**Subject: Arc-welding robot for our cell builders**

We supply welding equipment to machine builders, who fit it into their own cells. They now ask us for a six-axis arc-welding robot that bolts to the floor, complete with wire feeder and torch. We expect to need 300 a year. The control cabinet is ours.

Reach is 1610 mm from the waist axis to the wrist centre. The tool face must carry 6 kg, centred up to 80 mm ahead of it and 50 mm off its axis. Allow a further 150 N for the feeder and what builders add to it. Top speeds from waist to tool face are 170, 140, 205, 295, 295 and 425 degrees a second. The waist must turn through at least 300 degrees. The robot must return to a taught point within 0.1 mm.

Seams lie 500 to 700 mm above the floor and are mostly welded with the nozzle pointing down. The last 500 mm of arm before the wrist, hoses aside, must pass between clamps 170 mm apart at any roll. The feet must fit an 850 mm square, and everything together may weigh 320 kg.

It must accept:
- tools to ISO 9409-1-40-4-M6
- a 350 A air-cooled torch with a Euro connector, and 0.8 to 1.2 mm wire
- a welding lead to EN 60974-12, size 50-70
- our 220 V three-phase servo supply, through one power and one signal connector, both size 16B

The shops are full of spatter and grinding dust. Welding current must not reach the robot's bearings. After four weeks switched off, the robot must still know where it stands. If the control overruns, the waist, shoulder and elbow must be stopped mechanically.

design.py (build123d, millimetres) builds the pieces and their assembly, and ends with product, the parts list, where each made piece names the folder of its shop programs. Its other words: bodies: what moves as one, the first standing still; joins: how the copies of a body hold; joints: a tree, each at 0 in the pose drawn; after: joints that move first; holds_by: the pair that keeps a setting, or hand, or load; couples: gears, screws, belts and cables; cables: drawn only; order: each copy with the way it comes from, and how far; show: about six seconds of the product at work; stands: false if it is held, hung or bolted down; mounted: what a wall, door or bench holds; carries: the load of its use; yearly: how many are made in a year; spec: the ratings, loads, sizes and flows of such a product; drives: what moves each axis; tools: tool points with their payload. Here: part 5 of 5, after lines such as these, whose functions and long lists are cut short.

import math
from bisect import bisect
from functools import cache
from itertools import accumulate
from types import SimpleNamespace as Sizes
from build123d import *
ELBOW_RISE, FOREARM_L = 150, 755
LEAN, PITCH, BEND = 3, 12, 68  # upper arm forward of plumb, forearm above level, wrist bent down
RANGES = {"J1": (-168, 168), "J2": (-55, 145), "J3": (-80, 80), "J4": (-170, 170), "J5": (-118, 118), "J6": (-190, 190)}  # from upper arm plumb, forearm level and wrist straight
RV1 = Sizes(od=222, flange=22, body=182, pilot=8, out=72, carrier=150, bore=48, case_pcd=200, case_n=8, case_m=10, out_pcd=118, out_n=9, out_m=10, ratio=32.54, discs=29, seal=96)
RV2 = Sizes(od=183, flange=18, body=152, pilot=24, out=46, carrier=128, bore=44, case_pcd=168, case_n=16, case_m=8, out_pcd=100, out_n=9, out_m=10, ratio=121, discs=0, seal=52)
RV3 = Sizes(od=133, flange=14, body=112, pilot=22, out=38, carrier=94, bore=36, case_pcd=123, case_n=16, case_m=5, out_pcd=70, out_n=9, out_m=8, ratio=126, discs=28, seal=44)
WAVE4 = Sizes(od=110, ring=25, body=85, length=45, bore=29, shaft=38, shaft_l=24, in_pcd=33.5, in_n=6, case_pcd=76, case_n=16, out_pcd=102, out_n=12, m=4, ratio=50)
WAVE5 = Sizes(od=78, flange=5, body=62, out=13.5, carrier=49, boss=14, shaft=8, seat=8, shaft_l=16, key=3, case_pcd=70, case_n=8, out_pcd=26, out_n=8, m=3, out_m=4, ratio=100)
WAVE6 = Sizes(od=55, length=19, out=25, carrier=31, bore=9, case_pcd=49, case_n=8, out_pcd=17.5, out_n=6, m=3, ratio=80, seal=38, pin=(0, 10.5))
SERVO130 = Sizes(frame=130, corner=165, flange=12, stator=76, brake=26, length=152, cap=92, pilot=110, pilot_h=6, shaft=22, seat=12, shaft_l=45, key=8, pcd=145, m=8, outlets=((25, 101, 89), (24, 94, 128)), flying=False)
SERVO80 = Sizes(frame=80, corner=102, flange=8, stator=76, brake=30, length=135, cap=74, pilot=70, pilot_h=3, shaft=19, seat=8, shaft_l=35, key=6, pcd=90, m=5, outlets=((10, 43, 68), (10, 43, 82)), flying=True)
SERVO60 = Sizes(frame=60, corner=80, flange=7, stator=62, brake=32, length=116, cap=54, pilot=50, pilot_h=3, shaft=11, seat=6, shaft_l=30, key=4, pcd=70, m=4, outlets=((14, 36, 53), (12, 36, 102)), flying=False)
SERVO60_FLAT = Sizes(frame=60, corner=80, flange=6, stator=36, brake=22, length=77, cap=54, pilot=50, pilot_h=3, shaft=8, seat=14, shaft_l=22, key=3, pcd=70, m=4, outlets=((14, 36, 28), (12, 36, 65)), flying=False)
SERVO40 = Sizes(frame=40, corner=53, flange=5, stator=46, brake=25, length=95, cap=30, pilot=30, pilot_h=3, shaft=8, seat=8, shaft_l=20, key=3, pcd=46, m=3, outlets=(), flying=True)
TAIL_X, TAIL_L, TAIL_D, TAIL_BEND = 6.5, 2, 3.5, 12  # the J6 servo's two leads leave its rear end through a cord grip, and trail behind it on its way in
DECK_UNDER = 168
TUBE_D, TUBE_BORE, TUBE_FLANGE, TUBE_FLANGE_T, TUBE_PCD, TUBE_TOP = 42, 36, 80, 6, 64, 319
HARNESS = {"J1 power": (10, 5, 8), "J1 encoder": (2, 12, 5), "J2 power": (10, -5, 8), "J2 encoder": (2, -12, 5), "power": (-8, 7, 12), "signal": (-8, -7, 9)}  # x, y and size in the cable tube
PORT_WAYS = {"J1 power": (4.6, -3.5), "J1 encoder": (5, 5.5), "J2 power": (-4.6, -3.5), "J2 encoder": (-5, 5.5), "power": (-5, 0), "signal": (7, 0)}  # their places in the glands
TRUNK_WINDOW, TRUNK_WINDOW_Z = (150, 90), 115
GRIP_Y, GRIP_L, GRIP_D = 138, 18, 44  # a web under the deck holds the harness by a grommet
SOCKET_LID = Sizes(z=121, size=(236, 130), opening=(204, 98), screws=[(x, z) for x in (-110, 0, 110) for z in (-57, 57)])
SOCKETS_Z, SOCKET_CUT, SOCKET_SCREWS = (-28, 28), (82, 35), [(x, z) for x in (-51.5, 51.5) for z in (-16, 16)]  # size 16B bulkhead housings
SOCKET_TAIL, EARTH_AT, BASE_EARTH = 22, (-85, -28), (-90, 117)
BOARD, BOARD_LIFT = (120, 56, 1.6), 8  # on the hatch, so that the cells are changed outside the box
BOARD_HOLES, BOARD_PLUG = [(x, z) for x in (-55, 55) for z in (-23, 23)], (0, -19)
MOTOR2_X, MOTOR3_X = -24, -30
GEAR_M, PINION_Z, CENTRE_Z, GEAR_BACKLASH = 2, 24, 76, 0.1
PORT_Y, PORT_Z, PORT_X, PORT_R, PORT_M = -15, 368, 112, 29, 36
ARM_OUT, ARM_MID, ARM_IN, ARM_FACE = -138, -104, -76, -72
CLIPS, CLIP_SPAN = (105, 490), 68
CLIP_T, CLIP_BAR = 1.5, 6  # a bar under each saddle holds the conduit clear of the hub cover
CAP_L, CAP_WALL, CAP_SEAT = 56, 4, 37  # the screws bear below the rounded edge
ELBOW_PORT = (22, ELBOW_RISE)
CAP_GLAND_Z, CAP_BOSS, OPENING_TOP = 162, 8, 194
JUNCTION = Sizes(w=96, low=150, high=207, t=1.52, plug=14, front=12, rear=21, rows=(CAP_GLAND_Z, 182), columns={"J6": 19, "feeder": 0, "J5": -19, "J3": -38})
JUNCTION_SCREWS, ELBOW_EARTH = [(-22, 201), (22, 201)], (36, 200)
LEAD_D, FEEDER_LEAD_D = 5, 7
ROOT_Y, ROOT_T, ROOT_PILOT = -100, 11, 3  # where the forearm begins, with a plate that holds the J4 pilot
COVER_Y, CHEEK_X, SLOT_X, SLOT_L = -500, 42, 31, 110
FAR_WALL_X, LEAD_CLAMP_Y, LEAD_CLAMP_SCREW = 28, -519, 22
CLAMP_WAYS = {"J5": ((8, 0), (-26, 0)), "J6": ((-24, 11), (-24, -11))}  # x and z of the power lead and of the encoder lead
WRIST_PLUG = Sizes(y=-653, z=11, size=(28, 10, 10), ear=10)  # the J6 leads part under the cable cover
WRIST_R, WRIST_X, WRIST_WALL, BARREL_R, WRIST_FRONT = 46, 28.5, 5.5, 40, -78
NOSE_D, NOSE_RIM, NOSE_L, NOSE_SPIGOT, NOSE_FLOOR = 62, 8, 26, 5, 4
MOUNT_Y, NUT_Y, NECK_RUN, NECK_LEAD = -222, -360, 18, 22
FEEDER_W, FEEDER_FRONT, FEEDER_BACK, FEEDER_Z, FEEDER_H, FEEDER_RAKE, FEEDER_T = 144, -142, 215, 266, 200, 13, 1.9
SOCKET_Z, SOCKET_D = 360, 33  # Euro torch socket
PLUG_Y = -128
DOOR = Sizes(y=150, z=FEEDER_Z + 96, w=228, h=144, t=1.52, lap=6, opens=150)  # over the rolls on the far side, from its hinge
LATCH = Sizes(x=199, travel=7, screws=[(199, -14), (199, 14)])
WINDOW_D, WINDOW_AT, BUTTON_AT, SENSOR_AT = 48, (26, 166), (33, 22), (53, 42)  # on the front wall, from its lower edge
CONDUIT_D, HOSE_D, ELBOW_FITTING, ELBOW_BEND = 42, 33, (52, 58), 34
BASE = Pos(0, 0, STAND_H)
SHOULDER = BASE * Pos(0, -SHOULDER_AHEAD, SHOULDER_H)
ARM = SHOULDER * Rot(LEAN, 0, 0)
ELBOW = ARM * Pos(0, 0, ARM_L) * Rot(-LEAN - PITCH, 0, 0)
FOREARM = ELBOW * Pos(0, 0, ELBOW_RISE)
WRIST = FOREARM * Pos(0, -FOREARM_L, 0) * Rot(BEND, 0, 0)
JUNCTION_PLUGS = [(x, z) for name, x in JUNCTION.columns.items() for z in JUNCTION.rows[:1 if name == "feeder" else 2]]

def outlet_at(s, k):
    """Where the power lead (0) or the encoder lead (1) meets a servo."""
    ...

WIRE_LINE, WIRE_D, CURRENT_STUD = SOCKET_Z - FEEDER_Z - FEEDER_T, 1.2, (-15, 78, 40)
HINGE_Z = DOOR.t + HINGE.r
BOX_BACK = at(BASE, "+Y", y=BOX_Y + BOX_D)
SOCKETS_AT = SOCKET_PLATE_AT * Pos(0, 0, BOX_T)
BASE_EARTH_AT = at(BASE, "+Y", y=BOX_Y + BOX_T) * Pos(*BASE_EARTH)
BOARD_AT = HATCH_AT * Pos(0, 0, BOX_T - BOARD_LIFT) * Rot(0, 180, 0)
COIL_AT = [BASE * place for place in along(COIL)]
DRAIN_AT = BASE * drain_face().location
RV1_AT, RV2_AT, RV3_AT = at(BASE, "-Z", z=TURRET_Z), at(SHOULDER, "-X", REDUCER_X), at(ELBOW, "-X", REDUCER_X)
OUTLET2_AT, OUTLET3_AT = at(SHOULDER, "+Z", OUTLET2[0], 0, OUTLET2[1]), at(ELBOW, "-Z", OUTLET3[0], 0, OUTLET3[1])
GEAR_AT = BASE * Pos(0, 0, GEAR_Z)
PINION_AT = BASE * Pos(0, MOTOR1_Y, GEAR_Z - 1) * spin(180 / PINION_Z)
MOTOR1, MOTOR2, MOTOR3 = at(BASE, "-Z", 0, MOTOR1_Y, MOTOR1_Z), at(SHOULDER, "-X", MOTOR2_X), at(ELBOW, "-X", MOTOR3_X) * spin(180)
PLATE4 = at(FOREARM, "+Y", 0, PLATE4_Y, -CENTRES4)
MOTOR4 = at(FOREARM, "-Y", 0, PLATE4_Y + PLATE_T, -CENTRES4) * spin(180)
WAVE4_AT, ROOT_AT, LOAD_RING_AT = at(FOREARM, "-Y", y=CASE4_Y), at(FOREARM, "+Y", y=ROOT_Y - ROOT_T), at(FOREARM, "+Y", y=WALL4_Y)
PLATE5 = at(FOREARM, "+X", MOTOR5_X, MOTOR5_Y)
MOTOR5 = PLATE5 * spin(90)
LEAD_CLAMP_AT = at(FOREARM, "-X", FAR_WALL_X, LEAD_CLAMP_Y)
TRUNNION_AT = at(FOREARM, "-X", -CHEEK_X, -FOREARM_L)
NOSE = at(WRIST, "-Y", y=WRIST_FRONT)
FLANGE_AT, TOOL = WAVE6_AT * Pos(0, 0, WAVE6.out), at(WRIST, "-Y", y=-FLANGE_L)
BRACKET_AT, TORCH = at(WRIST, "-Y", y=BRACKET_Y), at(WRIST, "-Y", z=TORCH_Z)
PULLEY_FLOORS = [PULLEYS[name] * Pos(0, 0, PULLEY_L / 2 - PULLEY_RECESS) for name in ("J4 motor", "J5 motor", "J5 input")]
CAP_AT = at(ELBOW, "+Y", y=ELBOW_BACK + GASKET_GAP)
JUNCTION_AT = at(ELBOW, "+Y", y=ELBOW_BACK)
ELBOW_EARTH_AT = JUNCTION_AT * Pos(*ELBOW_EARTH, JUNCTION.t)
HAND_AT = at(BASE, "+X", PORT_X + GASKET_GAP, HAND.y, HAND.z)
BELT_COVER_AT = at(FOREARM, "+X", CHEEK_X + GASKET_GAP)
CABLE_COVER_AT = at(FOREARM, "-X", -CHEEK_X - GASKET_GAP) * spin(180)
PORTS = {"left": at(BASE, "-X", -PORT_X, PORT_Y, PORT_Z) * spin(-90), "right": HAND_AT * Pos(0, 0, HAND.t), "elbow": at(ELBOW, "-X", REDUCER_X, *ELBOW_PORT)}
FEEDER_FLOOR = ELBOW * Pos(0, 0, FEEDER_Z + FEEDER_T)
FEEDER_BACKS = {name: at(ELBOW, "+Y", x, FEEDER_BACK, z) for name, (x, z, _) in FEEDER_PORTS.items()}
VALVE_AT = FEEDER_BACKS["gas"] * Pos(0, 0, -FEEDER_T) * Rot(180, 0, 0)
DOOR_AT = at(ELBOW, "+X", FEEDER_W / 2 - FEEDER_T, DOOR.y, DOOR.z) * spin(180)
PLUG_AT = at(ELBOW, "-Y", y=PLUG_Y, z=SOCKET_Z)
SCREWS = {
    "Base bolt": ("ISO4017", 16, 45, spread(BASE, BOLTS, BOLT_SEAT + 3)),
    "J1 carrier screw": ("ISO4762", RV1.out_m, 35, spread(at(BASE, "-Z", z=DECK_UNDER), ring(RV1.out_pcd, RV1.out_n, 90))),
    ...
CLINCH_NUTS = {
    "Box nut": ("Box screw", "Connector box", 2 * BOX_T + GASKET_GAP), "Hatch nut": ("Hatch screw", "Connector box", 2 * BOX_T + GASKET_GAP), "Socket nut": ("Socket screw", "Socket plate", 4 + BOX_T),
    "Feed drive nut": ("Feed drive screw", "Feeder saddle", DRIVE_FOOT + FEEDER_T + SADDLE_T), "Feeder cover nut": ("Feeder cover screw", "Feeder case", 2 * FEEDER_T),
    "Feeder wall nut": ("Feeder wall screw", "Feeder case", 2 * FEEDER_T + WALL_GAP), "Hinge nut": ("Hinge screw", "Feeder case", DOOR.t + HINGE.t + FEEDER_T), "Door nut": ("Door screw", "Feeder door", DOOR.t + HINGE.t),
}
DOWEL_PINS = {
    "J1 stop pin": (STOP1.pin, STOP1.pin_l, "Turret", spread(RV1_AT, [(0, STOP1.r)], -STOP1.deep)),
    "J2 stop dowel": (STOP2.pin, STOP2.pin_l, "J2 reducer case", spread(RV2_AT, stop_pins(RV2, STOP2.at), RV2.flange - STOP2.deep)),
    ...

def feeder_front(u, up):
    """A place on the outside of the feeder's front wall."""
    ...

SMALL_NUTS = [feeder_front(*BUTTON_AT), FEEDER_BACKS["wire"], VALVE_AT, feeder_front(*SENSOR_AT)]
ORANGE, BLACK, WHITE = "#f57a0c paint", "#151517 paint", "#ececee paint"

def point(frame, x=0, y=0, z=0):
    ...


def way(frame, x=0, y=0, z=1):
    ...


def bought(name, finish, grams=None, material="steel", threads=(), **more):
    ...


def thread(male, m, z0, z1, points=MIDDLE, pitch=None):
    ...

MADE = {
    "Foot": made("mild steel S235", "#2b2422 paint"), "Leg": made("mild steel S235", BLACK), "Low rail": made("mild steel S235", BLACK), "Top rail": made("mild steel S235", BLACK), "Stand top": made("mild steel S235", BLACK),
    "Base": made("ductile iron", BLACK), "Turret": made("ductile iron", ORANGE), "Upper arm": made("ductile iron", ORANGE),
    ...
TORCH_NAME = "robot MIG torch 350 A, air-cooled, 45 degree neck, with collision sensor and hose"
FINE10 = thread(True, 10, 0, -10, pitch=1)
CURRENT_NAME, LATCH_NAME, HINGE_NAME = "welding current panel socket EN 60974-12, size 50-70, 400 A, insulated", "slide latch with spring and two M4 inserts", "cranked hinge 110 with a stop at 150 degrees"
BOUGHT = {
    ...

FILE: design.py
    "Conduit fitting": bought("conduit fitting AD42, straight, M36x2, with a slit two-hole strain relief insert", "black plastic", 70, "PA6", thread(True, PORT_M, 0, -12)),
    "Lead gland": bought("split cable gland M36x2 with four-hole insert, for leads with their plugs on", "black plastic", 45, "PA6", thread(True, PORT_M, 0, -12)),
    "Junction plug": bought("panel socket with its latched plug, six poles at 4.2 mm pitch, 9 A 600 V, keyed", "white plastic", 6, "PA6"),
    "Wrist plug": bought("socket with its latched plug and cord grips, six poles at 3 mm pitch, 5 A 250 V, keyed", "black plastic", 4, "PA6"),
    "Tube bush": bought("slit edge bush for a 36 tube", "white plastic", 3, "PA6"), "Cable bush": bought("slit snap bush for an 18 hole", "white plastic", 2, "PA6"),
    "Lead clamp": bought("split cable clamp for four leads of 5, on a stand-off", "grey plastic", 13, "PA6"),
    "Harness grommet": bought("split cable grommet 44, six holes, with strain relief", "black rubber", 26, "rubber NBR"), "Earth washer": bought("serrated lock washer DIN 6798 A6.4", "zinc steel"),
    "Elbow earth washer": bought("serrated lock washer DIN 6798 A4.3", "zinc steel"), "Conduit clip": bought("saddle clip with spacer bar for AD42 conduit", "zinc steel", 86),
    "Feed drive": bought("wire feed drive 24 V 60 W, four rolls for 0.8 to 1.2 mm wire, with Euro torch socket", "dark grey plastic", 2600, "PA6-GF30",
                         [{"male": True, "d": SOCKET_D, "pitch": 2, "from": [0, y, WIRE_LINE], "to": [0, y - 14, WIRE_LINE]} for y in (PLUG_Y + 2,)]),
    "Torch plug": bought("Euro torch plug with its union nut", "black plastic", 160, "PA6-GF30", thread(False, SOCKET_D, 0, 12, pitch=2)),
    "Sight glass": bought("snap-in inspection window 42", "#cdbfbc plastic", 9, "PC"),
    "Inch button": bought("panel push button 24 V, M10x1", "#5a1410 plastic", 8, "PA6", FINE10), "Wire inlet": bought("wire liner quick coupling M10x1, insulating", "black plastic", 8, "PA6", FINE10),
    "Gas valve": bought("gas solenoid valve 24 V 5 W, bulkhead M10x1", "black plastic", 130, "brass", FINE10), "Sensor socket": bought("panel socket with its plug, two poles, 24 V, M10x1", "#5a1410 plastic", 6, "PA6", FINE10),
    "Current socket": bought(CURRENT_NAME, "black plastic", 160, "brass", thread(True, 30, 0, -26, pitch=1.5)), "Current socket nut": bought("insulating lock nut M30x1.5", "black plastic", 6, "PA6-GF30", thread(False, 30, 0, 8, pitch=1.5)),
    "Hinge leaf": bought(HINGE_NAME, WHITE), "Door leaf": bought(HINGE_NAME, WHITE),
    "Latch housing": bought(LATCH_NAME, "black plastic", 14, "PA6-GF30", thread(False, 4, 0, -9, LATCH.screws)), "Latch bolt": bought(LATCH_NAME, "black plastic", 4, "PA6-GF30"),
    **{name: bought("cable gland M16x1.5", "black plastic", 9, "PA6", thread(True, 16, 0, -8, pitch=1.5)) for name in ("Control gland", "Cap gland")},
    "Hose boot": bought(TORCH_NAME, "black plastic", 150, "PA6"), "Torch mount": bought(TORCH_NAME, "chrome", 620, "aluminium"), "Neck nut": bought(TORCH_NAME, "#9b8662 paint", 130, "brass"),
    "Swan neck": bought(TORCH_NAME, "black plastic", 190, "copper"), "Gas nozzle": bought(TORCH_NAME, "chrome", 60, "copper"), "Contact tip": bought(TORCH_NAME, "copper", 20, "copper"),
}
COUNTS = {**{name: len(s[3]) for name, s in SCREWS.items()}, "Foot": 4, "Leg": 4, "Low rail": 4, "Top rail": 4, "Base dowel": 2, "Base washer": 4, "Board standoff": 4,
          **{name: len(SCREWS[screw][3]) for name, (screw, *_) in CLINCH_NUTS.items()}, **{name: len(pin[3]) for name, pin in DOWEL_PINS.items()}, "Earth washer": 2, "Tube bush": 2,
          **{f"{joint} {name}": 2 for joint in ("J1", "J2", "J3") for name in ("grease plug", "buffer")}, "J5 pulley": 2, "Pulley washer": 3, "Junction plug": len(JUNCTION_PLUGS), "Wrist plug": 2,
          "Conduit clip": 2, "Cover gasket": 2, "Insulating bush": 4, "Tool washer": 4, "Small panel nut": len(SMALL_NUTS)}


def every(*names):
    """The copies of these pieces; a single copy or a group stands for itself."""
    return [copy for name in names for copy in ([name] if name[0] == "@" or name[-2] == "-" else [f"{name}-{k + 1}" for k in range(COUNTS.get(name, 1))])]


def housing(joint):
    return [f"{joint} {part}" for part in ("stator", "brake", "encoder")]


def motor(joint):
    return [*housing(joint), f"{joint} rotor"]


def reducer(joint):
    return [f"{joint} reducer {part}" for part in ("case", "carrier" if joint in "J1 J2 J3" else "output", "input")]


TORCH_PARTS = ["Hose boot", "Torch mount", "Neck nut", "Swan neck", "Gas nozzle", "Contact tip"]
BODIES = {
    "base": ["Base"],
    "turret": ["Turret", "J1 reducer case", "J1 case O-ring", "J1 case screw", "Sun bearing outer", "Tube seal", "J1 stop pin", "J1 grease plug", "J1 motor O-ring", *housing("J1"), "J1 motor screw", "Conduit elbow", "Lead gland",
               "Lead gland nut", "Hand hole cover", "Hand hole gasket", "Hand hole screw", "J2 reducer case", "J2 case O-ring", "J2 case screw", "J2 stop", "J2 stop screw", "J2 stop dowel", "J2 grease plug-2", "J2 motor O-ring", *housing("J2"), "J2 motor screw"],
    "centre gear": ["J1 reducer input", "Centre gear", "Centre gear screw", "Sun bearing inner"],
    "J1 rotor": ["J1 rotor", "Pinion", "Pinion washer", "Pinion screw"],
    "J2 rotor": ["J2 rotor", "J2 reducer input", "J2 input screw"],
    "upper arm": ["Upper arm", "Conduit clip", "Clip screw", "J2 hub cover", "J3 hub cover", "Hub cover screw", *[f"{j} {part}" for j in ("J2", "J3") for part in ("reducer carrier", "carrier O-ring", "carrier screw", "grease plug-1", "buffer")]],
    "elbow": ["Elbow", "J3 reducer case", "J3 case O-ring", "J3 case screw", "J3 stop", "J3 stop screw", "J3 stop dowel", "J3 grease plug-2", "J3 motor O-ring", *housing("J3"), "J3 motor screw", "Motor collar",
              "Conduit fitting", "Harness junction", "Junction plug", "Junction screw", "Elbow earth washer", "Elbow earth screw", "Cap gasket", "Elbow cap", "Cap gland", "Cap screw",
              "J4 reducer case", "Load ring", "J4 case screw", *housing("J4"), "J4 motor plate", "J4 motor screw", "J4 plate screw", "J4 belt", "Feeder saddle", "Saddle screw", "Feeder case", "Feed drive", "Feed drive screw",
              "Torch plug", "Sight glass", "Inch button", "Wire inlet", "Gas valve", "Current socket", "Control gland", "Small panel nut", "Large panel nut", "Feeder cover", "Feeder cover screw", "Feed drive nut", "Feeder cover nut",
              "Sensor socket", "Current socket nut", "Feeder wall screw", "Feeder wall nut", "Hinge leaf", "Hinge screw", "Hinge nut"],
    "door": ["Feeder door", "Door leaf", "Door screw", "Door nut", "Latch housing", "Latch screw"],
    "latch": ["Latch bolt"],
    "J3 rotor": ["J3 rotor", "J3 reducer input", "J3 input screw"],
    "J4 input": ["J4 reducer input", "J4 input pulley", "J4 input screw"],
    "J4 rotor": ["J4 rotor", "J4 motor pulley", "Pulley washer-1", "Pulley screw-1"],
    "forearm": ["Forearm", "Root plate", "Root dowel", "Cable sleeve", "J4 reducer output", "J4 output screw", "J5 reducer case", "J5 case screw", *housing("J5"), "J5 motor plate", "J5 motor screw", "J5 plate screw", "J5 belt",
                "Lead clamp", "Lead clamp screw", "Wrist plug", "Wrist plug screw", "Zero hole cap", "Trunnion", "Cable bush", "Trunnion screw", "Wrist bearing inner", "Cover gasket", "Belt cover", "Cable cover", "Belt cover screw", "Cable cover screw"],
    "J5 input": ["J5 reducer input", "J5 pulley-2", "Pulley washer-3", "Pulley screw-3"],
    "J5 rotor": ["J5 rotor", "J5 pulley-1", "Pulley washer-2", "Pulley screw-2"],
    "wrist": ["Wrist", "J5 reducer output", "J5 output screw", "Wrist bearing outer", "Wrist nose", "Nose screw", "Nose dowel", *housing("J6"), "J6 motor O-ring", "J6 motor screw", "J6 reducer case", "J6 case O-ring", "J6 case screw"],
    "J6 rotor": ["J6 rotor", "J6 reducer input", "J6 input screw"],
    "tool": ["J6 reducer output", "Tool flange", "Flange O-ring", "Flange dowel", "Flange screw", "Tool dowel", "Insulating flange", "Insulator dowel", "Bracket plate", "Insulating bush", "Tool washer", "Tool screw",
             "Bracket arm", "Bracket dowel", "Bracket screw", "Torch clamp", "Clamp dowel", "Clamp foot screw", "Pinch screw", *TORCH_PARTS],
}
X, Y, Z = (1, 0, 0), (0, 1, 0), (0, 0, 1)


def hinge(name, on, moves, frame, axis=Z, posed=0):
    """posed: how far the axis stands from its zero as drawn."""
    return {"name": name, "type": "hinge", "on": on, "moves": moves, "at": point(frame), "axis": way(frame, *axis), **({"range": [end - posed for end in RANGES[name]]} if name in RANGES else {})}


def unit(follows, joint, ratio, output="output"):
    return {"follows": follows, "drive": joint, "ratio": ratio, "between": [f"{joint} reducer input-1", f"{joint} reducer {output}-1"], "unit": True}


def drive(joint, rated, peak, speed):
    return {"joint": joint, "by": [f"{joint} stator-1", f"{joint} rotor-1"], "rated": rated, "peak": peak, "speed": speed, "brake": True}


def put(names, frame=None, travel=0, axis=Z):
    copies = every(names) if isinstance(names, str) else every(*names)
    return {"put": copies, **({"from": way(frame, *axis), "travel": travel} if frame else {})}


def screw_in(name, travel=0):
    """One step for each way that the screws of this name point."""
    _, _, length, places = SCREWS[name]
    ways = {}
    for copy, place in zip(every(name), places):
        ways.setdefault(tuple(way(place)), []).append(copy)
    return [{"put": copies, "from": list(direction), "travel": travel or length + 60} for direction, copies in ways.items()]


def clinch(name):
    """The nuts go in from behind their screws."""
    screw = CLINCH_NUTS[name][0]
    return [{"put": [copy.replace(screw, name) for copy in step["put"]], "from": [-v for v in step["from"]], "travel": 10} for step in screw_in(screw)]


def clinch_in_case(name):
    """Each nut is brought down into the feeder's case, and pressed in from behind its screw."""
    above = (ELBOW * Pos(0, 0, FEEDER_Z + 2 * FEEDER_H)).position
    return [{"put": [copy], "path": [[-12 * v for v in way(place)], [round(v) for v in above - place.position]]} for copy, place in zip(every(name), SCREWS[CLINCH_NUTS[name][0]][3])]


def group(name, *steps):
    return {"group": name, "steps": list(steps)}


def press_in(name, axis=Z):
    _, length, _, places = DOWEL_PINS[name]
    return put(name, places[0], length + 20, axis)


def pulley_on(pulley, k):
    return [put(name, PULLEY_FLOORS[k], 40) for name in (pulley, f"Pulley washer-{k + 1}", f"Pulley screw-{k + 1}")]


def from_above(copies, place, back, lean=0):
    """Lowered into the feeder's case, then pushed home."""
    return {"put": copies, "path": [[back * v for v in way(place)], [240 * v for v in way(ELBOW, 0, lean, 1)]]}


def stretched(*names):
    return {"put": every(*names), "in_place": "opened"}  # O-rings are stretched on whole


def slipped_on(name):
    return {"put": every(name), "in_place": "wound"}  # an endless belt goes over the pulleys while its servo is slid up


BACK, LEFT, DOWNWARD = (0, 0, -1), (-1, 0, 0), (0, 0, -1)
ORDER = [
    put("Foot"), put("Leg", BASE, 50), put("Low rail", BASE, 200), put("Top rail", BASE, 100), put("Stand top", BASE, 50), put("Base dowel", BASE, 40),
    group("turret", put("Turret"), put("Tube seal", RV1_AT, 90), press_in("J1 stop pin")),
    group("sun", put("J1 reducer input"), put("Centre gear", BASE, 60), *screw_in("Centre gear screw"), put(["Sun bearing inner", "Sun bearing outer"], BASE, 30)),  # the reducer's input gear comes loose with it
    group("waist", put(["J1 reducer case", "J1 reducer carrier"]), stretched("J1 case O-ring", "J1 carrier O-ring"), put("@sun", BASE, 60), put("@turret", BASE, 80), *screw_in("J1 case screw", 100)),
    group("cable tube", put("Cable tube"), stretched("Cable tube O-ring"), put("Tube bush-1", RV1_AT, 30), put("Tube bush-2", BASE, 30)),
    group("base", put("Base"), put("Name plate", BASE, 80, LEFT), put("J1 buffer", BASE, 60), put("Waist drain screw", DRAIN_AT, 40), put("@waist", BASE, 100), *screw_in("J1 carrier screw", 230),
          put("@cable tube", RV1_AT, 340), *screw_in("Cable tube screw", 200), put("Harness grommet", BOX_BACK, 130)),
    put("@base", BASE, 40), put("Base washer", BASE, 30), *screw_in("Base bolt"),
    group("J1 motor", put(motor("J1")), stretched("J1 motor O-ring"), put("Pinion", MOTOR1, 60), put("Pinion washer", MOTOR1, 30), *screw_in("Pinion screw")),
    put("@J1 motor", BASE, 400), *screw_in("J1 motor screw", 330), put("J1 grease plug", BASE, 330), put("Conduit elbow", PORTS["left"], 60),
    group("hand hole", put("Hand hole cover"), put("Lead gland", HAND_AT, 40), put("Lead gland nut", HAND_AT, 30, BACK)), put("Hand hole gasket", HAND_AT, 50), put("@hand hole", HAND_AT, 60), *screw_in("Hand hole screw"),
    group("J2 reducer", put(reducer("J2")), press_in("J2 stop dowel"), stretched("J2 case O-ring", "J2 carrier O-ring")),
    put("@J2 reducer", RV2_AT, 120), *screw_in("J2 case screw"), put("J2 stop", RV2_AT, 60), *screw_in("J2 stop screw"),
    put("J2 motor O-ring", MOTOR2, 80, BACK), put(motor("J2"), MOTOR2, 200, BACK), *screw_in("J2 motor screw", 190), *screw_in("J2 input screw"),
    group("upper arm", put("Upper arm"), put(["J2 buffer", "J3 buffer"], RV2_AT, 60, BACK)),
    put("@upper arm", RV2_AT, 120), *screw_in("J2 carrier screw"), put("J2 grease plug-1", RV2_AT, 40), put("J2 grease plug-2", OUTLET2_AT, 30),
    group("tool flange", put("Tool flange"), press_in("Flange dowel", BACK), press_in("Tool dowel"), stretched("Flange O-ring")),
    group("J6 drive", put("Wrist nose"), put("J6 case O-ring", NOSE, 40), put(reducer("J6"), NOSE, 50), *screw_in("J6 case screw"), put("J6 motor O-ring", NOSE, 20, BACK), put(motor("J6"), NOSE, 50, BACK),
          *screw_in("J6 motor screw", 120), *screw_in("J6 input screw"), put("@tool flange", NOSE, 30), *screw_in("Flange screw")),
    group("trunnion", put("Trunnion"), put("Cable bush", TRUNNION_AT, 30), put(["Wrist bearing inner", "Wrist bearing outer"], TRUNNION_AT, 20, BACK)),
    group("J5 motor", put("J5 motor plate"), put(motor("J5"), PLATE5, 40, BACK), *screw_in("J5 motor screw", 100), *pulley_on("J5 pulley-1", 1)),
    group("forearm", put("Forearm"), press_in("Root dowel"), put("Root plate", ROOT_AT, 40), put("Cable sleeve", ROOT_AT, 40), put("Wrist", FOREARM, 130, (0, -1, 0)), put(reducer("J5"), PLATE5, 60), *screw_in("J5 case screw"), *screw_in("J5 output screw", 110),
          press_in("Nose dowel"), put("@J6 drive", NOSE, 150), *screw_in("Nose screw"), put("@trunnion", TRUNNION_AT, 60), *screw_in("Trunnion screw"), put("Zero hole cap", TRUNNION_AT, 30),
          put("@J5 motor", PLATE5, 120), *pulley_on("J5 pulley-2", 2), slipped_on("J5 belt"), *screw_in("J5 plate screw"), put("Lead clamp", LEAD_CLAMP_AT, 100), *screw_in("Lead clamp screw", 100),
          put("Wrist plug", TRUNNION_AT, 40), *screw_in("Wrist plug screw"),
          put("Cover gasket-1", BELT_COVER_AT, 40), put("Belt cover", BELT_COVER_AT, 40), *screw_in("Belt cover screw"), put("Cover gasket-2", CABLE_COVER_AT, 40), put("Cable cover", CABLE_COVER_AT, 40), *screw_in("Cable cover screw"),
          put(reducer("J4"), PLATE4, 110), *screw_in("J4 output screw", 110), put("J4 input pulley", PLATE4, 40), *screw_in("J4 input screw")),
    group("J4 motor", put("J4 motor plate"), put(motor("J4"), PLATE4, 50), *screw_in("J4 motor screw", 140), *pulley_on("J4 motor pulley", 0)),
    group("J3 reducer", put(reducer("J3")), press_in("J3 stop dowel"), stretched("J3 case O-ring", "J3 carrier O-ring")),
    group("junction", put("Harness junction"), put("Junction plug", CAP_AT, 30)),
    group("elbow", put("Elbow"), put("@forearm", MOTOR4, 110), put("Load ring", PLATE4, 150), *screw_in("J4 case screw", 180), put("@J4 motor", PLATE4, 170), slipped_on("J4 belt"), *screw_in("J4 plate screw", 160),
          put("@J3 reducer", RV3_AT, 60), *screw_in("J3 case screw"), put("J3 stop", RV3_AT, 50), *screw_in("J3 stop screw"),
          put("J3 motor O-ring", MOTOR3, 120, BACK), put(motor("J3"), MOTOR3, 180, BACK), *screw_in("J3 motor screw", 170), *screw_in("J3 input screw"), put("Motor collar", MOTOR3, 40, BACK),
          put("Conduit fitting", RV3_AT, 60), put("@junction", CAP_AT, 60), *screw_in("Junction screw"), put("Elbow earth washer", CAP_AT, 40), *screw_in("Elbow earth screw"),
          put("Cap gasket", CAP_AT, 50), put("Elbow cap", CAP_AT, 60), *screw_in("Cap screw"), put("Cap gland", CAP_AT, 40)),
    put("@elbow", RV3_AT, 120, BACK), *screw_in("J3 carrier screw"), put("J3 grease plug-1", RV3_AT, 40), put("J3 grease plug-2", OUTLET3_AT, 30),
    put(["J2 hub cover", "J3 hub cover"], RV3_AT, 40), *screw_in("Hub cover screw"), put("Conduit clip", RV3_AT, 40), *screw_in("Clip screw"),
    group("connector box", put("Connector box"), *clinch("Box nut"), *clinch("Hatch nut"), put("Box plate", BOX_BACK, 100, BACK)),
    put("Box gasket", BOX_BACK, 40), put("@connector box", BOX_BACK, 60), *screw_in("Box plate screw", 110), put("Earth washer-2", BOX_BACK, 110), *screw_in("Base earth screw", 110),
    group("socket plate", put("Socket plate"), *clinch("Socket nut"), put(["Power socket", "Signal socket"], BOX_BACK, 40), *screw_in("Socket screw"), put("Earth washer-1", BOX_BACK, 40), *screw_in("Earth screw"), put("Earth nut", BOX_BACK, 40, BACK)),
    put(["Socket plate gasket", "Hatch gasket"], BOX_BACK, 30), put("@socket plate", BOX_BACK, 50), *screw_in("Box screw"),
    group("hatch", put("Battery hatch"), put("Board standoff", BOX_BACK, 20), put("Battery board", BOARD_AT, 40), *screw_in("Board screw")), put("@hatch", BOX_BACK, 50), *screw_in("Hatch screw"),
    group("feeder case", put("Feeder case"), *clinch_in_case("Feeder cover nut"), *clinch_in_case("Feeder wall nut"), *clinch_in_case("Hinge nut"), *screw_in("Feeder wall screw"),
          put(["Inch button", "Sensor socket"], feeder_front(0, 0), 40), from_above(["Small panel nut-1", "Small panel nut-4"], feeder_front(0, 0), -26, 0.3), put("Sight glass", feeder_front(0, 0), 40),
          put(["Wire inlet", "Current socket", "Control gland"], FEEDER_BACKS["wire"], 60), from_above(["Small panel nut-2", "Large panel nut-1", "Current socket nut-1"], FEEDER_BACKS["wire"], -48),
          from_above(["Gas valve-1"], VALVE_AT, 40), put("Small panel nut-3", VALVE_AT, 40, BACK)),
    group("saddle", put("Feeder saddle"), *clinch("Feed drive nut")),
    put("@saddle", ELBOW, 40), *screw_in("Saddle screw"), put("@feeder case", ELBOW, 40),
    from_above(["Feed drive-1"], PLUG_AT, -60), *screw_in("Feed drive screw", 230), put("Torch plug", PLUG_AT, 40),
    group("door", put("Feeder door"), *clinch("Door nut"), put(["Latch housing", "Latch bolt"], DOOR_AT, 30, BACK), *screw_in("Latch screw"), put(["Hinge leaf", "Door leaf"], DOOR_AT, 30), *screw_in("Door screw")),
    put("Feeder cover", ELBOW, 220), *screw_in("Feeder cover screw"),
    {"put": ["@door"], "path": [[-DOOR.lap * v for v in way(DOOR_AT, *X)], [40 * v for v in way(DOOR_AT)]]}, *screw_in("Hinge screw"),
    group("clamp", put("Torch clamp"), press_in("Clamp dowel", BACK)),
    group("bracket", put("Bracket arm"), press_in("Bracket dowel", BACK), put("@clamp", WRIST, 30), *screw_in("Clamp foot screw"), put("Bracket plate", TOOL, 30, BACK), *screw_in("Bracket screw"),
          press_in("Insulator dowel", BACK), put("Insulating bush", TOOL, 30)),
    put("Insulating flange", TOOL, 30), put("@bracket", TOOL, 40), put("Tool washer", TOOL, 30), *screw_in("Tool screw"), put(TORCH_PARTS, TOOL, 140), *screw_in("Pinch screw"),
]


def stop(body_name, frame, place, heading):
    return [body_name, point(frame, *place), way(frame, *heading)]


def cable(d, *stops, finish="black rubber"):
    return {"d": d, "finish": finish, "through": list(stops)}


def plugged(body_name, frame, s, k):
    """The end of a servo's power lead (0) or encoder lead (1)."""
    return stop(body_name, frame, outlet_at(s, k), Y)


def through_waist(name, socket, port):
    """From a socket on the connector box, through the grommet, round the free turn, up the cable tube, to one of the turret's ports."""
    x, y, _ = HARNESS[name]
    u, v, _ = (SOCKETS_AT.inverse() * COIL_AT[0] * Pos(x, y)).position
    return [stop("base", SOCKETS_AT, (2 * u, SOCKETS_Z[socket] + (v + SOCKET_LID.z - TRUNK_WINDOW_Z) / 2, -SOCKET_TAIL), BACK), stop("base", COIL_AT[0], (x, y, -GRIP_L), Z), *[stop("base", place, (x, y, 0), Z) for place in COIL_AT],
            stop("base", BASE, (x, y, DECK_UNDER - 10), Z), stop("turret", BASE, (x, y, TUBE_TOP), Z),
            *[stop("turret", PORTS[port], (*PORT_WAYS[name], out), Z) for out in (-46, 22 if port == "right" else ELBOW_FITTING[1] - ELBOW_BEND)]]


def up_the_arm(v=0):
    """From the turret's left port to the elbow's: the conduit's middle, or v beside it. Its lower loop bends at one and a half diameters, and keeps close to the turret, so that it passes 15 clear of the connector box at every angle of J1."""
    loop = ((-162, -71, 253, (0.25, -1, -0.15)), (-138, -135, 288, (0.15, -0.5, 1)), (-167, -175, 400, (-0.15, -0.4, 1)))
    return [stop("turret", PORTS["left"], (ELBOW_FITTING[0], 0, ELBOW_FITTING[1] + v), X), *[stop("turret", BASE, (x - v, y, z), heading) for x, y, z, heading in loop],
            stop("upper arm", ARM, (CONDUIT_X - 4, v, 55), (0.1, 0, 1)), *[stop("upper arm", ARM, (CONDUIT_X, v, z), Z) for z in CLIPS], stop("upper arm", ARM, (-262, 15 + v, 602), (-1, 0, 0.9)), stop("elbow", ELBOW, (-312, ELBOW_PORT[0] + v, 72), Z),
            stop("elbow", ELBOW, (-220, ELBOW_PORT[0] + v, ELBOW_PORT[1]), X), stop("elbow", PORTS["elbow"], (-v, 0, 22), BACK)]


def breakout(k, up=0):
    """Inside the elbow's fitting, where the power trunk (0) or the signal trunk (1) parts into its leads."""
    return stop("elbow", PORTS["elbow"], (PORT_WAYS[TRUNKS[k]][0], up, -13), BACK)


def trunk(k):
    name = TRUNKS[k]
    v = -PORT_WAYS[name][0]
    return cable(HARNESS[name][2], *through_waist(name, k, "left"), stop("turret", PORTS["left"], (ELBOW_BEND, 0, ELBOW_FITTING[1] + v), X), *up_the_arm(v), breakout(k))


def branch(name, k):
    """From a trunk to the front of a socket in the junction."""
    return cable(LEAD_D, breakout(k, 2), stop("elbow", JUNCTION_AT, (JUNCTION.columns[name], JUNCTION.rows[k], -JUNCTION.front), Z))


def from_junction(name, k):
    """From a plug behind the junction, round under its plate, and forward."""
    x, top, low = JUNCTION.columns[name], JUNCTION.rows[k], (130, 137)[k]
    aside = x + math.copysign(3, x) * (-1, 1)[k]
    return [stop("elbow", JUNCTION_AT, (x, top, JUNCTION.rear), Z), stop("elbow", JUNCTION_AT, ((x + aside) / 2, (top + low) / 2, JUNCTION.rear + (top - low) / 2), (0, -1, 0)),
            stop("elbow", JUNCTION_AT, (aside, low, JUNCTION.rear), BACK), stop("elbow", JUNCTION_AT, (aside, low, -JUNCTION.front), BACK)]


def through_j4(name, k):
    x, z, (u, v) = -math.copysign(3.5, JUNCTION.columns[name]), (-3.5, 3.5)[k], CLAMP_WAYS[name][k]
    return [*from_junction(name, k), stop("elbow", FOREARM, (x, -20, z), FORWARD), stop("forearm", FOREARM, (x, ROOT_Y - 35, z), FORWARD), *[stop("forearm", FOREARM, (u, LEAD_CLAMP_Y + y, v), FORWARD) for y in (7, -7)]]


def at_wrist_plug(k, end):
    length, _, h = WRIST_PLUG.size
    return stop("forearm", FOREARM, (-CHEEK_X - h / 2, WRIST_PLUG.y + end * length / 2, (1, -1)[k] * WRIST_PLUG.z), FORWARD)


def round_j5(k):
    """A lead of the J6 servo: a loop under the cable cover that opens and closes as the wrist bends, then through the trunnion and round the servo's end."""
    v, end = (1, -1)[k] * (TAIL_D + 0.4) / 2, WRIST_FRONT + NOSE_SPIGOT + SERVO40.length + TAIL_L
    loop = ((52, 20 + v, (-1, 0.6)), (0, 35 + v, (-1, 0)), (-35 - v, 0, (0, -1)), (-16, -29.5 - v, (1, -0.1)))
    r = TAIL_BEND
    turn = (((TAIL_X - 3 * r, -2.5), X), ((TAIL_X - 2 * r, r - 2.5), Y), ((TAIL_X - 2 * r, end), Y), ((TAIL_X - r, end + r), X), ((TAIL_X, end), FORWARD))
    return [at_wrist_plug(k, -1), *[stop("forearm", FOREARM, (-50, y - FOREARM_L, z), (0, *heading)) for y, z, heading in loop], stop("forearm", FOREARM, (-51.5, v - FOREARM_L, -15), (0.2, 0.1, 1)),
            *[stop("wrist", WRIST, (*place, -v), heading) for place, heading in turn]]


TRUNKS, FORWARD, EARTH_GREEN = ("power", "signal"), (0, -1, 0), "#9bb52c plastic"
CONDUIT_X = ARM_OUT - CLIP_BAR - CONDUIT_D / 2 - 0.2
# Rails, all from the control cabinet, which is a unit of its own:
#   220 V three-phase servo outputs, on the power socket: J1, J2 9 A rated and 28 A peak (1.5 mm2, two poles a phase); J3 4 A and 12 A (0.75 mm2); J4, J5, J6 1.5 A and 5 A (0.3 mm2).
#   Each power lead has six cores: three phases, earth to the motor's frame, and the brake's pair. Socket plate, base and elbow have their own earth screws, and each drive guards its motor against overload.
#   24 V 3 A for the six brakes, switched by the cabinet's brake relays.
#   Each encoder lead has six cores too, and plugs of its own: 5 V 1 A and a serial pair from the signal socket, and 3.6 V 0.3 mA from the battery board, which keeps the turns counted.
#   24 V 4 A for the feed drive, gas valve and inch button, and the loop of the torch's collision sensor, through the feeder lead.
#   The stop buttons on cabinet and pendant, and the collision sensor, take the drives' torque off on two channels; the brakes then close.
# Leads in one braided sleeve are drawn as one cable
# Welding current, gas and wire come to the feeder's back from the power source, a unit of its own; those leads are left out
CABLES = [
    cable(8, *through_waist("J1 power", 0, "right"), stop("turret", BASE, (172, 22, 372), Y), stop("turret", BASE, (110, 222, 380), (-1, 0.7, 0)), stop("turret", BASE, (32, 262, 400), (-1, 0, 0.2)), plugged("turret", MOTOR1, SERVO130, 0)),  # J1 power and brake
    cable(5, *through_waist("J1 encoder", 1, "right"), stop("turret", BASE, (162, 22, 392), Y), stop("turret", BASE, (60, 215, 372), (-1, 0.2, -0.2)), stop("turret", BASE, (-70, 195, 346), (-1, -0.2, 0)), stop("turret", BASE, (-116, 186, 388), Z),
          stop("turret", BASE, (-72, 208, 436), (1, 0.5, 0.3)), stop("turret", BASE, (-24, 226, 448), X), plugged("turret", MOTOR1, SERVO130, 1)),  # J1 encoder, with its spare loop
    cable(8, *through_waist("J2 power", 0, "right"), stop("turret", BASE, (168, -58, 366), FORWARD), stop("turret", BASE, (104, -166, 368), (-0.6, -1, 0)), plugged("turret", MOTOR2, SERVO130, 0)),  # J2 power and brake
    cable(5, *through_waist("J2 encoder", 1, "right"), stop("turret", BASE, (160, -54, 378), FORWARD), stop("turret", BASE, (114, -175, 385), (-0.3, -1, 0)), plugged("turret", MOTOR2, SERVO130, 1)),  # J2 encoder
    trunk(0),  # power and brakes of J3 to J6, and the feeder
    trunk(1),  # encoders of J3 to J6
    cable(CONDUIT_D, *up_the_arm(), finish="#8f9399 plastic"),  # corrugated conduit round both
    *[branch(name, k) for name in ("J3", "J5", "J6") for k in (0, 1)], branch("feeder", 0),
    cable(LEAD_D, breakout(0), stop("elbow", ELBOW, (-20, 42, 149), (1, 0.3, 0)), plugged("elbow", MOTOR4, SERVO60, 0)),  # J4 power and brake
    cable(LEAD_D, breakout(1), stop("elbow", ELBOW, (-8, 58, 146), (0.3, 1, 0)), stop("elbow", ELBOW, (0, 79, 145), Y), plugged("elbow", MOTOR4, SERVO60, 1)),  # J4 encoder
    *[cable(LEAD_D, *from_junction("J3", k), stop("elbow", ELBOW, (MOTOR3_X + SERVO80.outlets[k][2], 0, 85), DOWNWARD), plugged("elbow", MOTOR3, SERVO80, k)) for k in (0, 1)],  # the J3 servo's own leads
    *[cable(LEAD_D, *through_j4("J5", k), plugged("forearm", MOTOR5, SERVO60_FLAT, k)) for k in (0, 1)],  # J5
    *[cable(LEAD_D, *through_j4("J6", k), stop("forearm", FOREARM, (-48, -572, CLAMP_WAYS["J6"][k][1]), FORWARD), at_wrist_plug(k, 1)) for k in (0, 1)],  # J6, as far as its plugs
    *[cable(TAIL_D, *round_j5(k)) for k in (0, 1)],  # the J6 servo's own leads

    cable(FEEDER_LEAD_D, stop("elbow", JUNCTION_AT, (0, CAP_GLAND_Z, JUNCTION.rear), Z), stop("elbow", CAP_AT, (0, CAP_GLAND_Z, CAP_L + 25), Z), stop("elbow", ELBOW, (15, 235, 215), (0.1, 1, 0.7)), stop("elbow", ELBOW, (35, 275, 280), Z),
          stop("elbow", FEEDER_BACKS["control"], (0, 0, 26), BACK), stop("elbow", FEEDER_BACKS["control"], (0, 0, -16), BACK), stop("elbow", FEEDER_FLOOR, (0, 130, 20), (-1, -1, 0)), stop("elbow", FEEDER_FLOOR, (-44, 38, 22), FORWARD)),  # feeder lead
    cable(3, stop("elbow", FEEDER_BACKS["control"], (0, 0, -10), BACK), stop("elbow", ELBOW, (40, 130, 365), Z), stop("elbow", VALVE_AT, (0, 9, 46), BACK)),  # gas valve
    cable(3, stop("elbow", FEEDER_FLOOR, (-36, -26, 24), FORWARD), stop("elbow", FEEDER_FLOOR, (0, -78, 22), X), stop("elbow", feeder_front(*BUTTON_AT), (0, 0, -22), Z)),  # inch button
    cable(3, stop("elbow", FEEDER_FLOOR, (-50, -26, 40), FORWARD), stop("elbow", FEEDER_FLOOR, (5, -78, 40), X), stop("elbow", feeder_front(*SENSOR_AT), (0, 0, -14), Z)),  # collision sensor, inside the feeder
    cable(3, stop("elbow", PLUG_AT, (18, 0, 36), X), stop("elbow", ELBOW, (52, -166, 328), DOWNWARD), stop("elbow", feeder_front(*SENSOR_AT), (0, 0, 8), BACK), finish="#5a1410 plastic"),  # and out of the torch hose
    cable(6, stop("elbow", VALVE_AT, (0, 0, 46), Z), stop("elbow", FEEDER_FLOOR, (36, 0, 164), FORWARD), stop("elbow", FEEDER_FLOOR, (46, -76, 120), (0, -0.3, -1)), stop("elbow", FEEDER_FLOOR, (19, -80, WIRE_LINE), LEFT), finish="blue plastic"),  # gas hose
    cable(17, stop("elbow", FEEDER_BACKS["current"], (0, 0, -42), BACK), stop("elbow", FEEDER_FLOOR, CURRENT_STUD, FORWARD)),  # welding current, 70 mm2 for 350 A
    cable(4, stop("elbow", FEEDER_BACKS["wire"], (0, 0, -16), BACK), stop("elbow", ELBOW, (0, 90, SOCKET_Z), FORWARD), finish="white plastic"),  # wire guide
    cable(WIRE_D, stop("elbow", ELBOW, (0, 90, SOCKET_Z), FORWARD), stop("elbow", PLUG_AT, (0, 0, 46), Z), finish="copper"),  # welding wire, through the rolls
    cable(4, stop("base", BOARD_AT, (*BOARD_PLUG, BOARD[2] + 7), Z), stop("base", BASE, (-35, 258, 216), LEFT), stop("base", BASE, (-95, 254, 186), DOWNWARD), stop("base", BASE, (-55, 258, 156), X),
          stop("base", SOCKETS_AT, (32, SOCKETS_Z[1] + 6, -SOCKET_TAIL), Z)),  # encoder battery, long enough to lay the hatch aside
    cable(4, stop("base", SOCKETS_AT, (*EARTH_AT, -12), BACK), stop("base", BASE, (59, 262, 88), LEFT), stop("base", SOCKETS_AT, (-33, SOCKETS_Z[0] - 6, -SOCKET_TAIL), Z), finish=EARTH_GREEN),  # earth of the socket plate
    cable(4, stop("base", BASE_EARTH_AT, (0, 0, 6.7), Z), stop("base", BASE, (98, 254, 160), Z), stop("base", BASE, (73, 252, 188), LEFT), stop("base", BASE, (48, 252, 140), DOWNWARD),
          stop("base", SOCKETS_AT, (-33, SOCKETS_Z[0] + 8, -SOCKET_TAIL), Z), finish=EARTH_GREEN),  # earth of box and base
    cable(3, breakout(0, -3), stop("elbow", JUNCTION_AT, (ELBOW_EARTH[0], 142, -JUNCTION.front), Z), stop("elbow", JUNCTION_AT, (ELBOW_EARTH[0], 171, 34), Y), stop("elbow", ELBOW_EARTH_AT, (0, 0, 4.5), BACK), finish=EARTH_GREEN),  # earth of the elbow
    cable(HOSE_D, stop("elbow", PLUG_AT, (0, 0, 46), Z), stop("elbow", ELBOW, (0, -490, 322), (0, -1, -0.05)), stop("forearm", FOREARM, (0, -750, 152), (0, -1, -0.22)), stop("forearm", FOREARM, (0, -888, 72), (0, -0.65, -0.75)),
          stop("tool", TORCH, (0, 0, -MOUNT_Y - 60), Z)),  # torch hose: current, gas, wire and the sensor's pair
    cable(5, stop("tool", TORCH, (0, 19, -MOUNT_Y - 6), (0, 0.9, 1)), stop("tool", TORCH, (0, 68, 312), (0, 0.15, 1)), stop("tool", TORCH, (0, 46, 338), FORWARD), stop("tool", TORCH, (0, 19, 332), (0, -1, -0.3))),  # collision sensor
    cable(7, stop("upper arm", ARM, (-320, 40, 340), X), stop("upper arm", ARM, (-235, 40, 328), (1, 0, -0.2)), stop("upper arm", ARM, (-146, 36, 190), DOWNWARD), stop("upper arm", ARM, (-188, 40, 56), (-1, 0, -0.9)),
          stop("upper arm", ARM, (-335, 40, 4), LEFT), stop("upper arm", ARM, (-445, 40, 115), Z), stop("upper arm", ARM, (-377, 48, 268), (0.7, 0, 1)), stop("upper arm", ARM, (-255, 48, 338), X),
          stop("upper arm", ARM, (-168, 26, 296), (1, -0.3, -0.8))),  # wire liner, coiled on the conduit until a spool is set up
    cable(14, stop("upper arm", ARM, (-402, 40, 342), X), stop("upper arm", ARM, (-320, 40, 340), X)),  # its end fitting
]


def pose(seconds, *angles, **words):
    return {"move": {f"J{k + 1}": angle for k, angle in enumerate(angles)}, "seconds": seconds, **words}


SHOW = [
    pose(1.1, -26, -14, 54, -8, -31, 19), pose(0.4, -25, -5, 61, -8, -46, 21),
    pose(0.8, -8, -18, 76, -6, -58, 19, steady=True), pose(0.8, 9, -21, 82, 2, -66, 12, steady=True), pose(0.8, 26, -7, 65, 18, -52, -1, steady=True),
    pose(0.5, 25, 7, 49, 24, -45, -4, steady=True), pose(0.5, 23, 20, 32, 24, -38, -1, steady=True),
    pose(0.4, 25, 12, 24, 23, -24, 1), pose(0.9, 0, 0, 0, 0, 0, 0),
]

product = {
    "name": "1610 six-axis arc-welding robot on its stand",
    "yearly": 300,
    "pieces": {**{name: {"folder": name.lower().replace(" ", "_"), **piece} for name, piece in MADE.items()}, **BOUGHT},
    "bodies": {name: every(*pieces) for name, pieces in BODIES.items()},
    "joins": [
        *[[f"{piece}-{k + 1}", f"Leg-{k + 1}", "weld"] for k in range(4) for piece in ("Foot", "Low rail", "Top rail")],  # MAG fillet welds
        *[[f"{rail}-{k + 1}", f"Leg-{(k + 3) % 4 + 1}", "weld"] for k in range(4) for rail in ("Low rail", "Top rail")],
        *[[copy, "Stand top-1", "weld"] for copy in every("Leg", "Top rail")],
        *[[copy, "Stand top-1", "press"] for copy in every("Base dowel")], *[[copy, "Battery hatch-1", "press"] for copy in every("Board standoff")],
        *[[copy, f"{sheet}-1", "press"] for name, (_, sheet, _) in CLINCH_NUTS.items() for copy in every(name)],
        *[[copy, f"{holder}-1", "press"] for name, (_, _, holder, _) in DOWEL_PINS.items() for copy in every(name)],
        ["Box plate-1", "Connector box-1", "weld"],  # TIG, all round, without filler
        *[[copy, "Base-1", "glue"] for copy in every("Name plate", "J1 buffer")], *[[copy, "Upper arm-1", "glue"] for copy in every("J2 buffer", "J3 buffer")], ["Motor collar-1", "Elbow-1", "press"],
        ["Tube seal-1", "Turret-1", "press"], ["Sun bearing inner-1", "J1 reducer input-1", "press"], ["Cable sleeve-1", "Root plate-1", "press"], ["Wrist bearing inner-1", "Trunnion-1", "press"],
        ["Harness grommet-1", "Base-1", "press"], *[[copy, "Cable tube-1", "press"] for copy in every("Tube bush")], ["Zero hole cap-1", "Forearm-1", "press"],
        ["Cable bush-1", "Trunnion-1", "snap"], *[[copy, "Harness junction-1", "snap"] for copy in every("Junction plug")], ["Torch mount-1", "Torch clamp-1", "clamp"], ["Sight glass-1", "Feeder case-1", "snap"],
    ],
    "joints": [
        hinge("J1", "base", "turret", BASE),
        hinge("J2", "turret", "upper arm", ARM, X, LEAN),
        hinge("J3", "upper arm", "elbow", ELBOW, X, -LEAN - PITCH),
        hinge("J4", "elbow", "forearm", FOREARM, Y),
        hinge("J5", "forearm", "wrist", WRIST, X, BEND),
        hinge("J6", "wrist", "tool", TOOL),
        hinge("centre gear", "turret", "centre gear", GEAR_AT), hinge("J1 rotor", "turret", "J1 rotor", PINION_AT),
        hinge("J2 rotor", "turret", "J2 rotor", SHOULDER, X), hinge("J3 rotor", "elbow", "J3 rotor", ELBOW, X),
        hinge("J4 input", "elbow", "J4 input", FOREARM, Y), hinge("J4 rotor", "elbow", "J4 rotor", PLATE4),
        hinge("J5 input", "forearm", "J5 input", WRIST, X), hinge("J5 rotor", "forearm", "J5 rotor", PLATE5), hinge("J6 rotor", "wrist", "J6 rotor", NOSE),
        {**hinge("door", "elbow", "door", DOOR_AT * Pos(0, 0, HINGE_Z), (0, -1, 0)), "range": [0, DOOR.opens], "after": {"latch": LATCH.travel}, "holds_by": ["Latch bolt-1", "Feeder case-1"]},
        {"name": "latch", "type": "slide", "on": "door", "moves": "latch", "at": point(DOOR_AT, LATCH.x), "axis": way(DOOR_AT, *LEFT), "range": [0, LATCH.travel], "holds_by": every("Latch housing", "Latch bolt")},
    ],
    "couples": [
        unit("centre gear", "J1", -RV1.ratio, "case"), {"follows": "J1 rotor", "drive": "centre gear", "ratio": -CENTRE_Z / PINION_Z, "between": ["Pinion-1", "Centre gear-1"]},
        unit("J2 rotor", "J2", RV2.ratio, "carrier"), unit("J3 rotor", "J3", -RV3.ratio, "case"), unit("J4 input", "J4", -WAVE4.ratio), unit("J5 input", "J5", -WAVE5.ratio), unit("J6 rotor", "J6", -WAVE6.ratio),
        *[{"follows": f"{j} rotor", "drive": f"{j} input", "between": pulleys, "belt": f"{j} belt-1"} for j, pulleys in (("J4", every("J4 motor pulley", "J4 input pulley")), ("J5", every("J5 pulley")))],
    ],
    # Each rating is the lesser of the reducer's, and of the motor's through the gearing at 70 to 80%.
    "drives": [drive("J1", 490, 1225, 170), drive("J2", 600, 1500, 140), drive("J3", 240, 612, 205), drive("J4", 33, 98, 295), drive("J5", 16, 37, 295), drive("J6", 5.4, 16, 425)],
    "tools": [{"on": "Tool flange-1", "at": point(TOOL), "payload_kg": 6}],
    "cables": CABLES,
    "order": ORDER,
    "show": SHOW,
    "carries": [{"on": ["Feeder saddle-1"], "newtons": 150}],
    "stands": False,
    "mounted": every("Foot"),
    "spec": {"grams": 289000, "volts": 220, "mates": [["Tool flange-1", "PCD 40"]]},
}
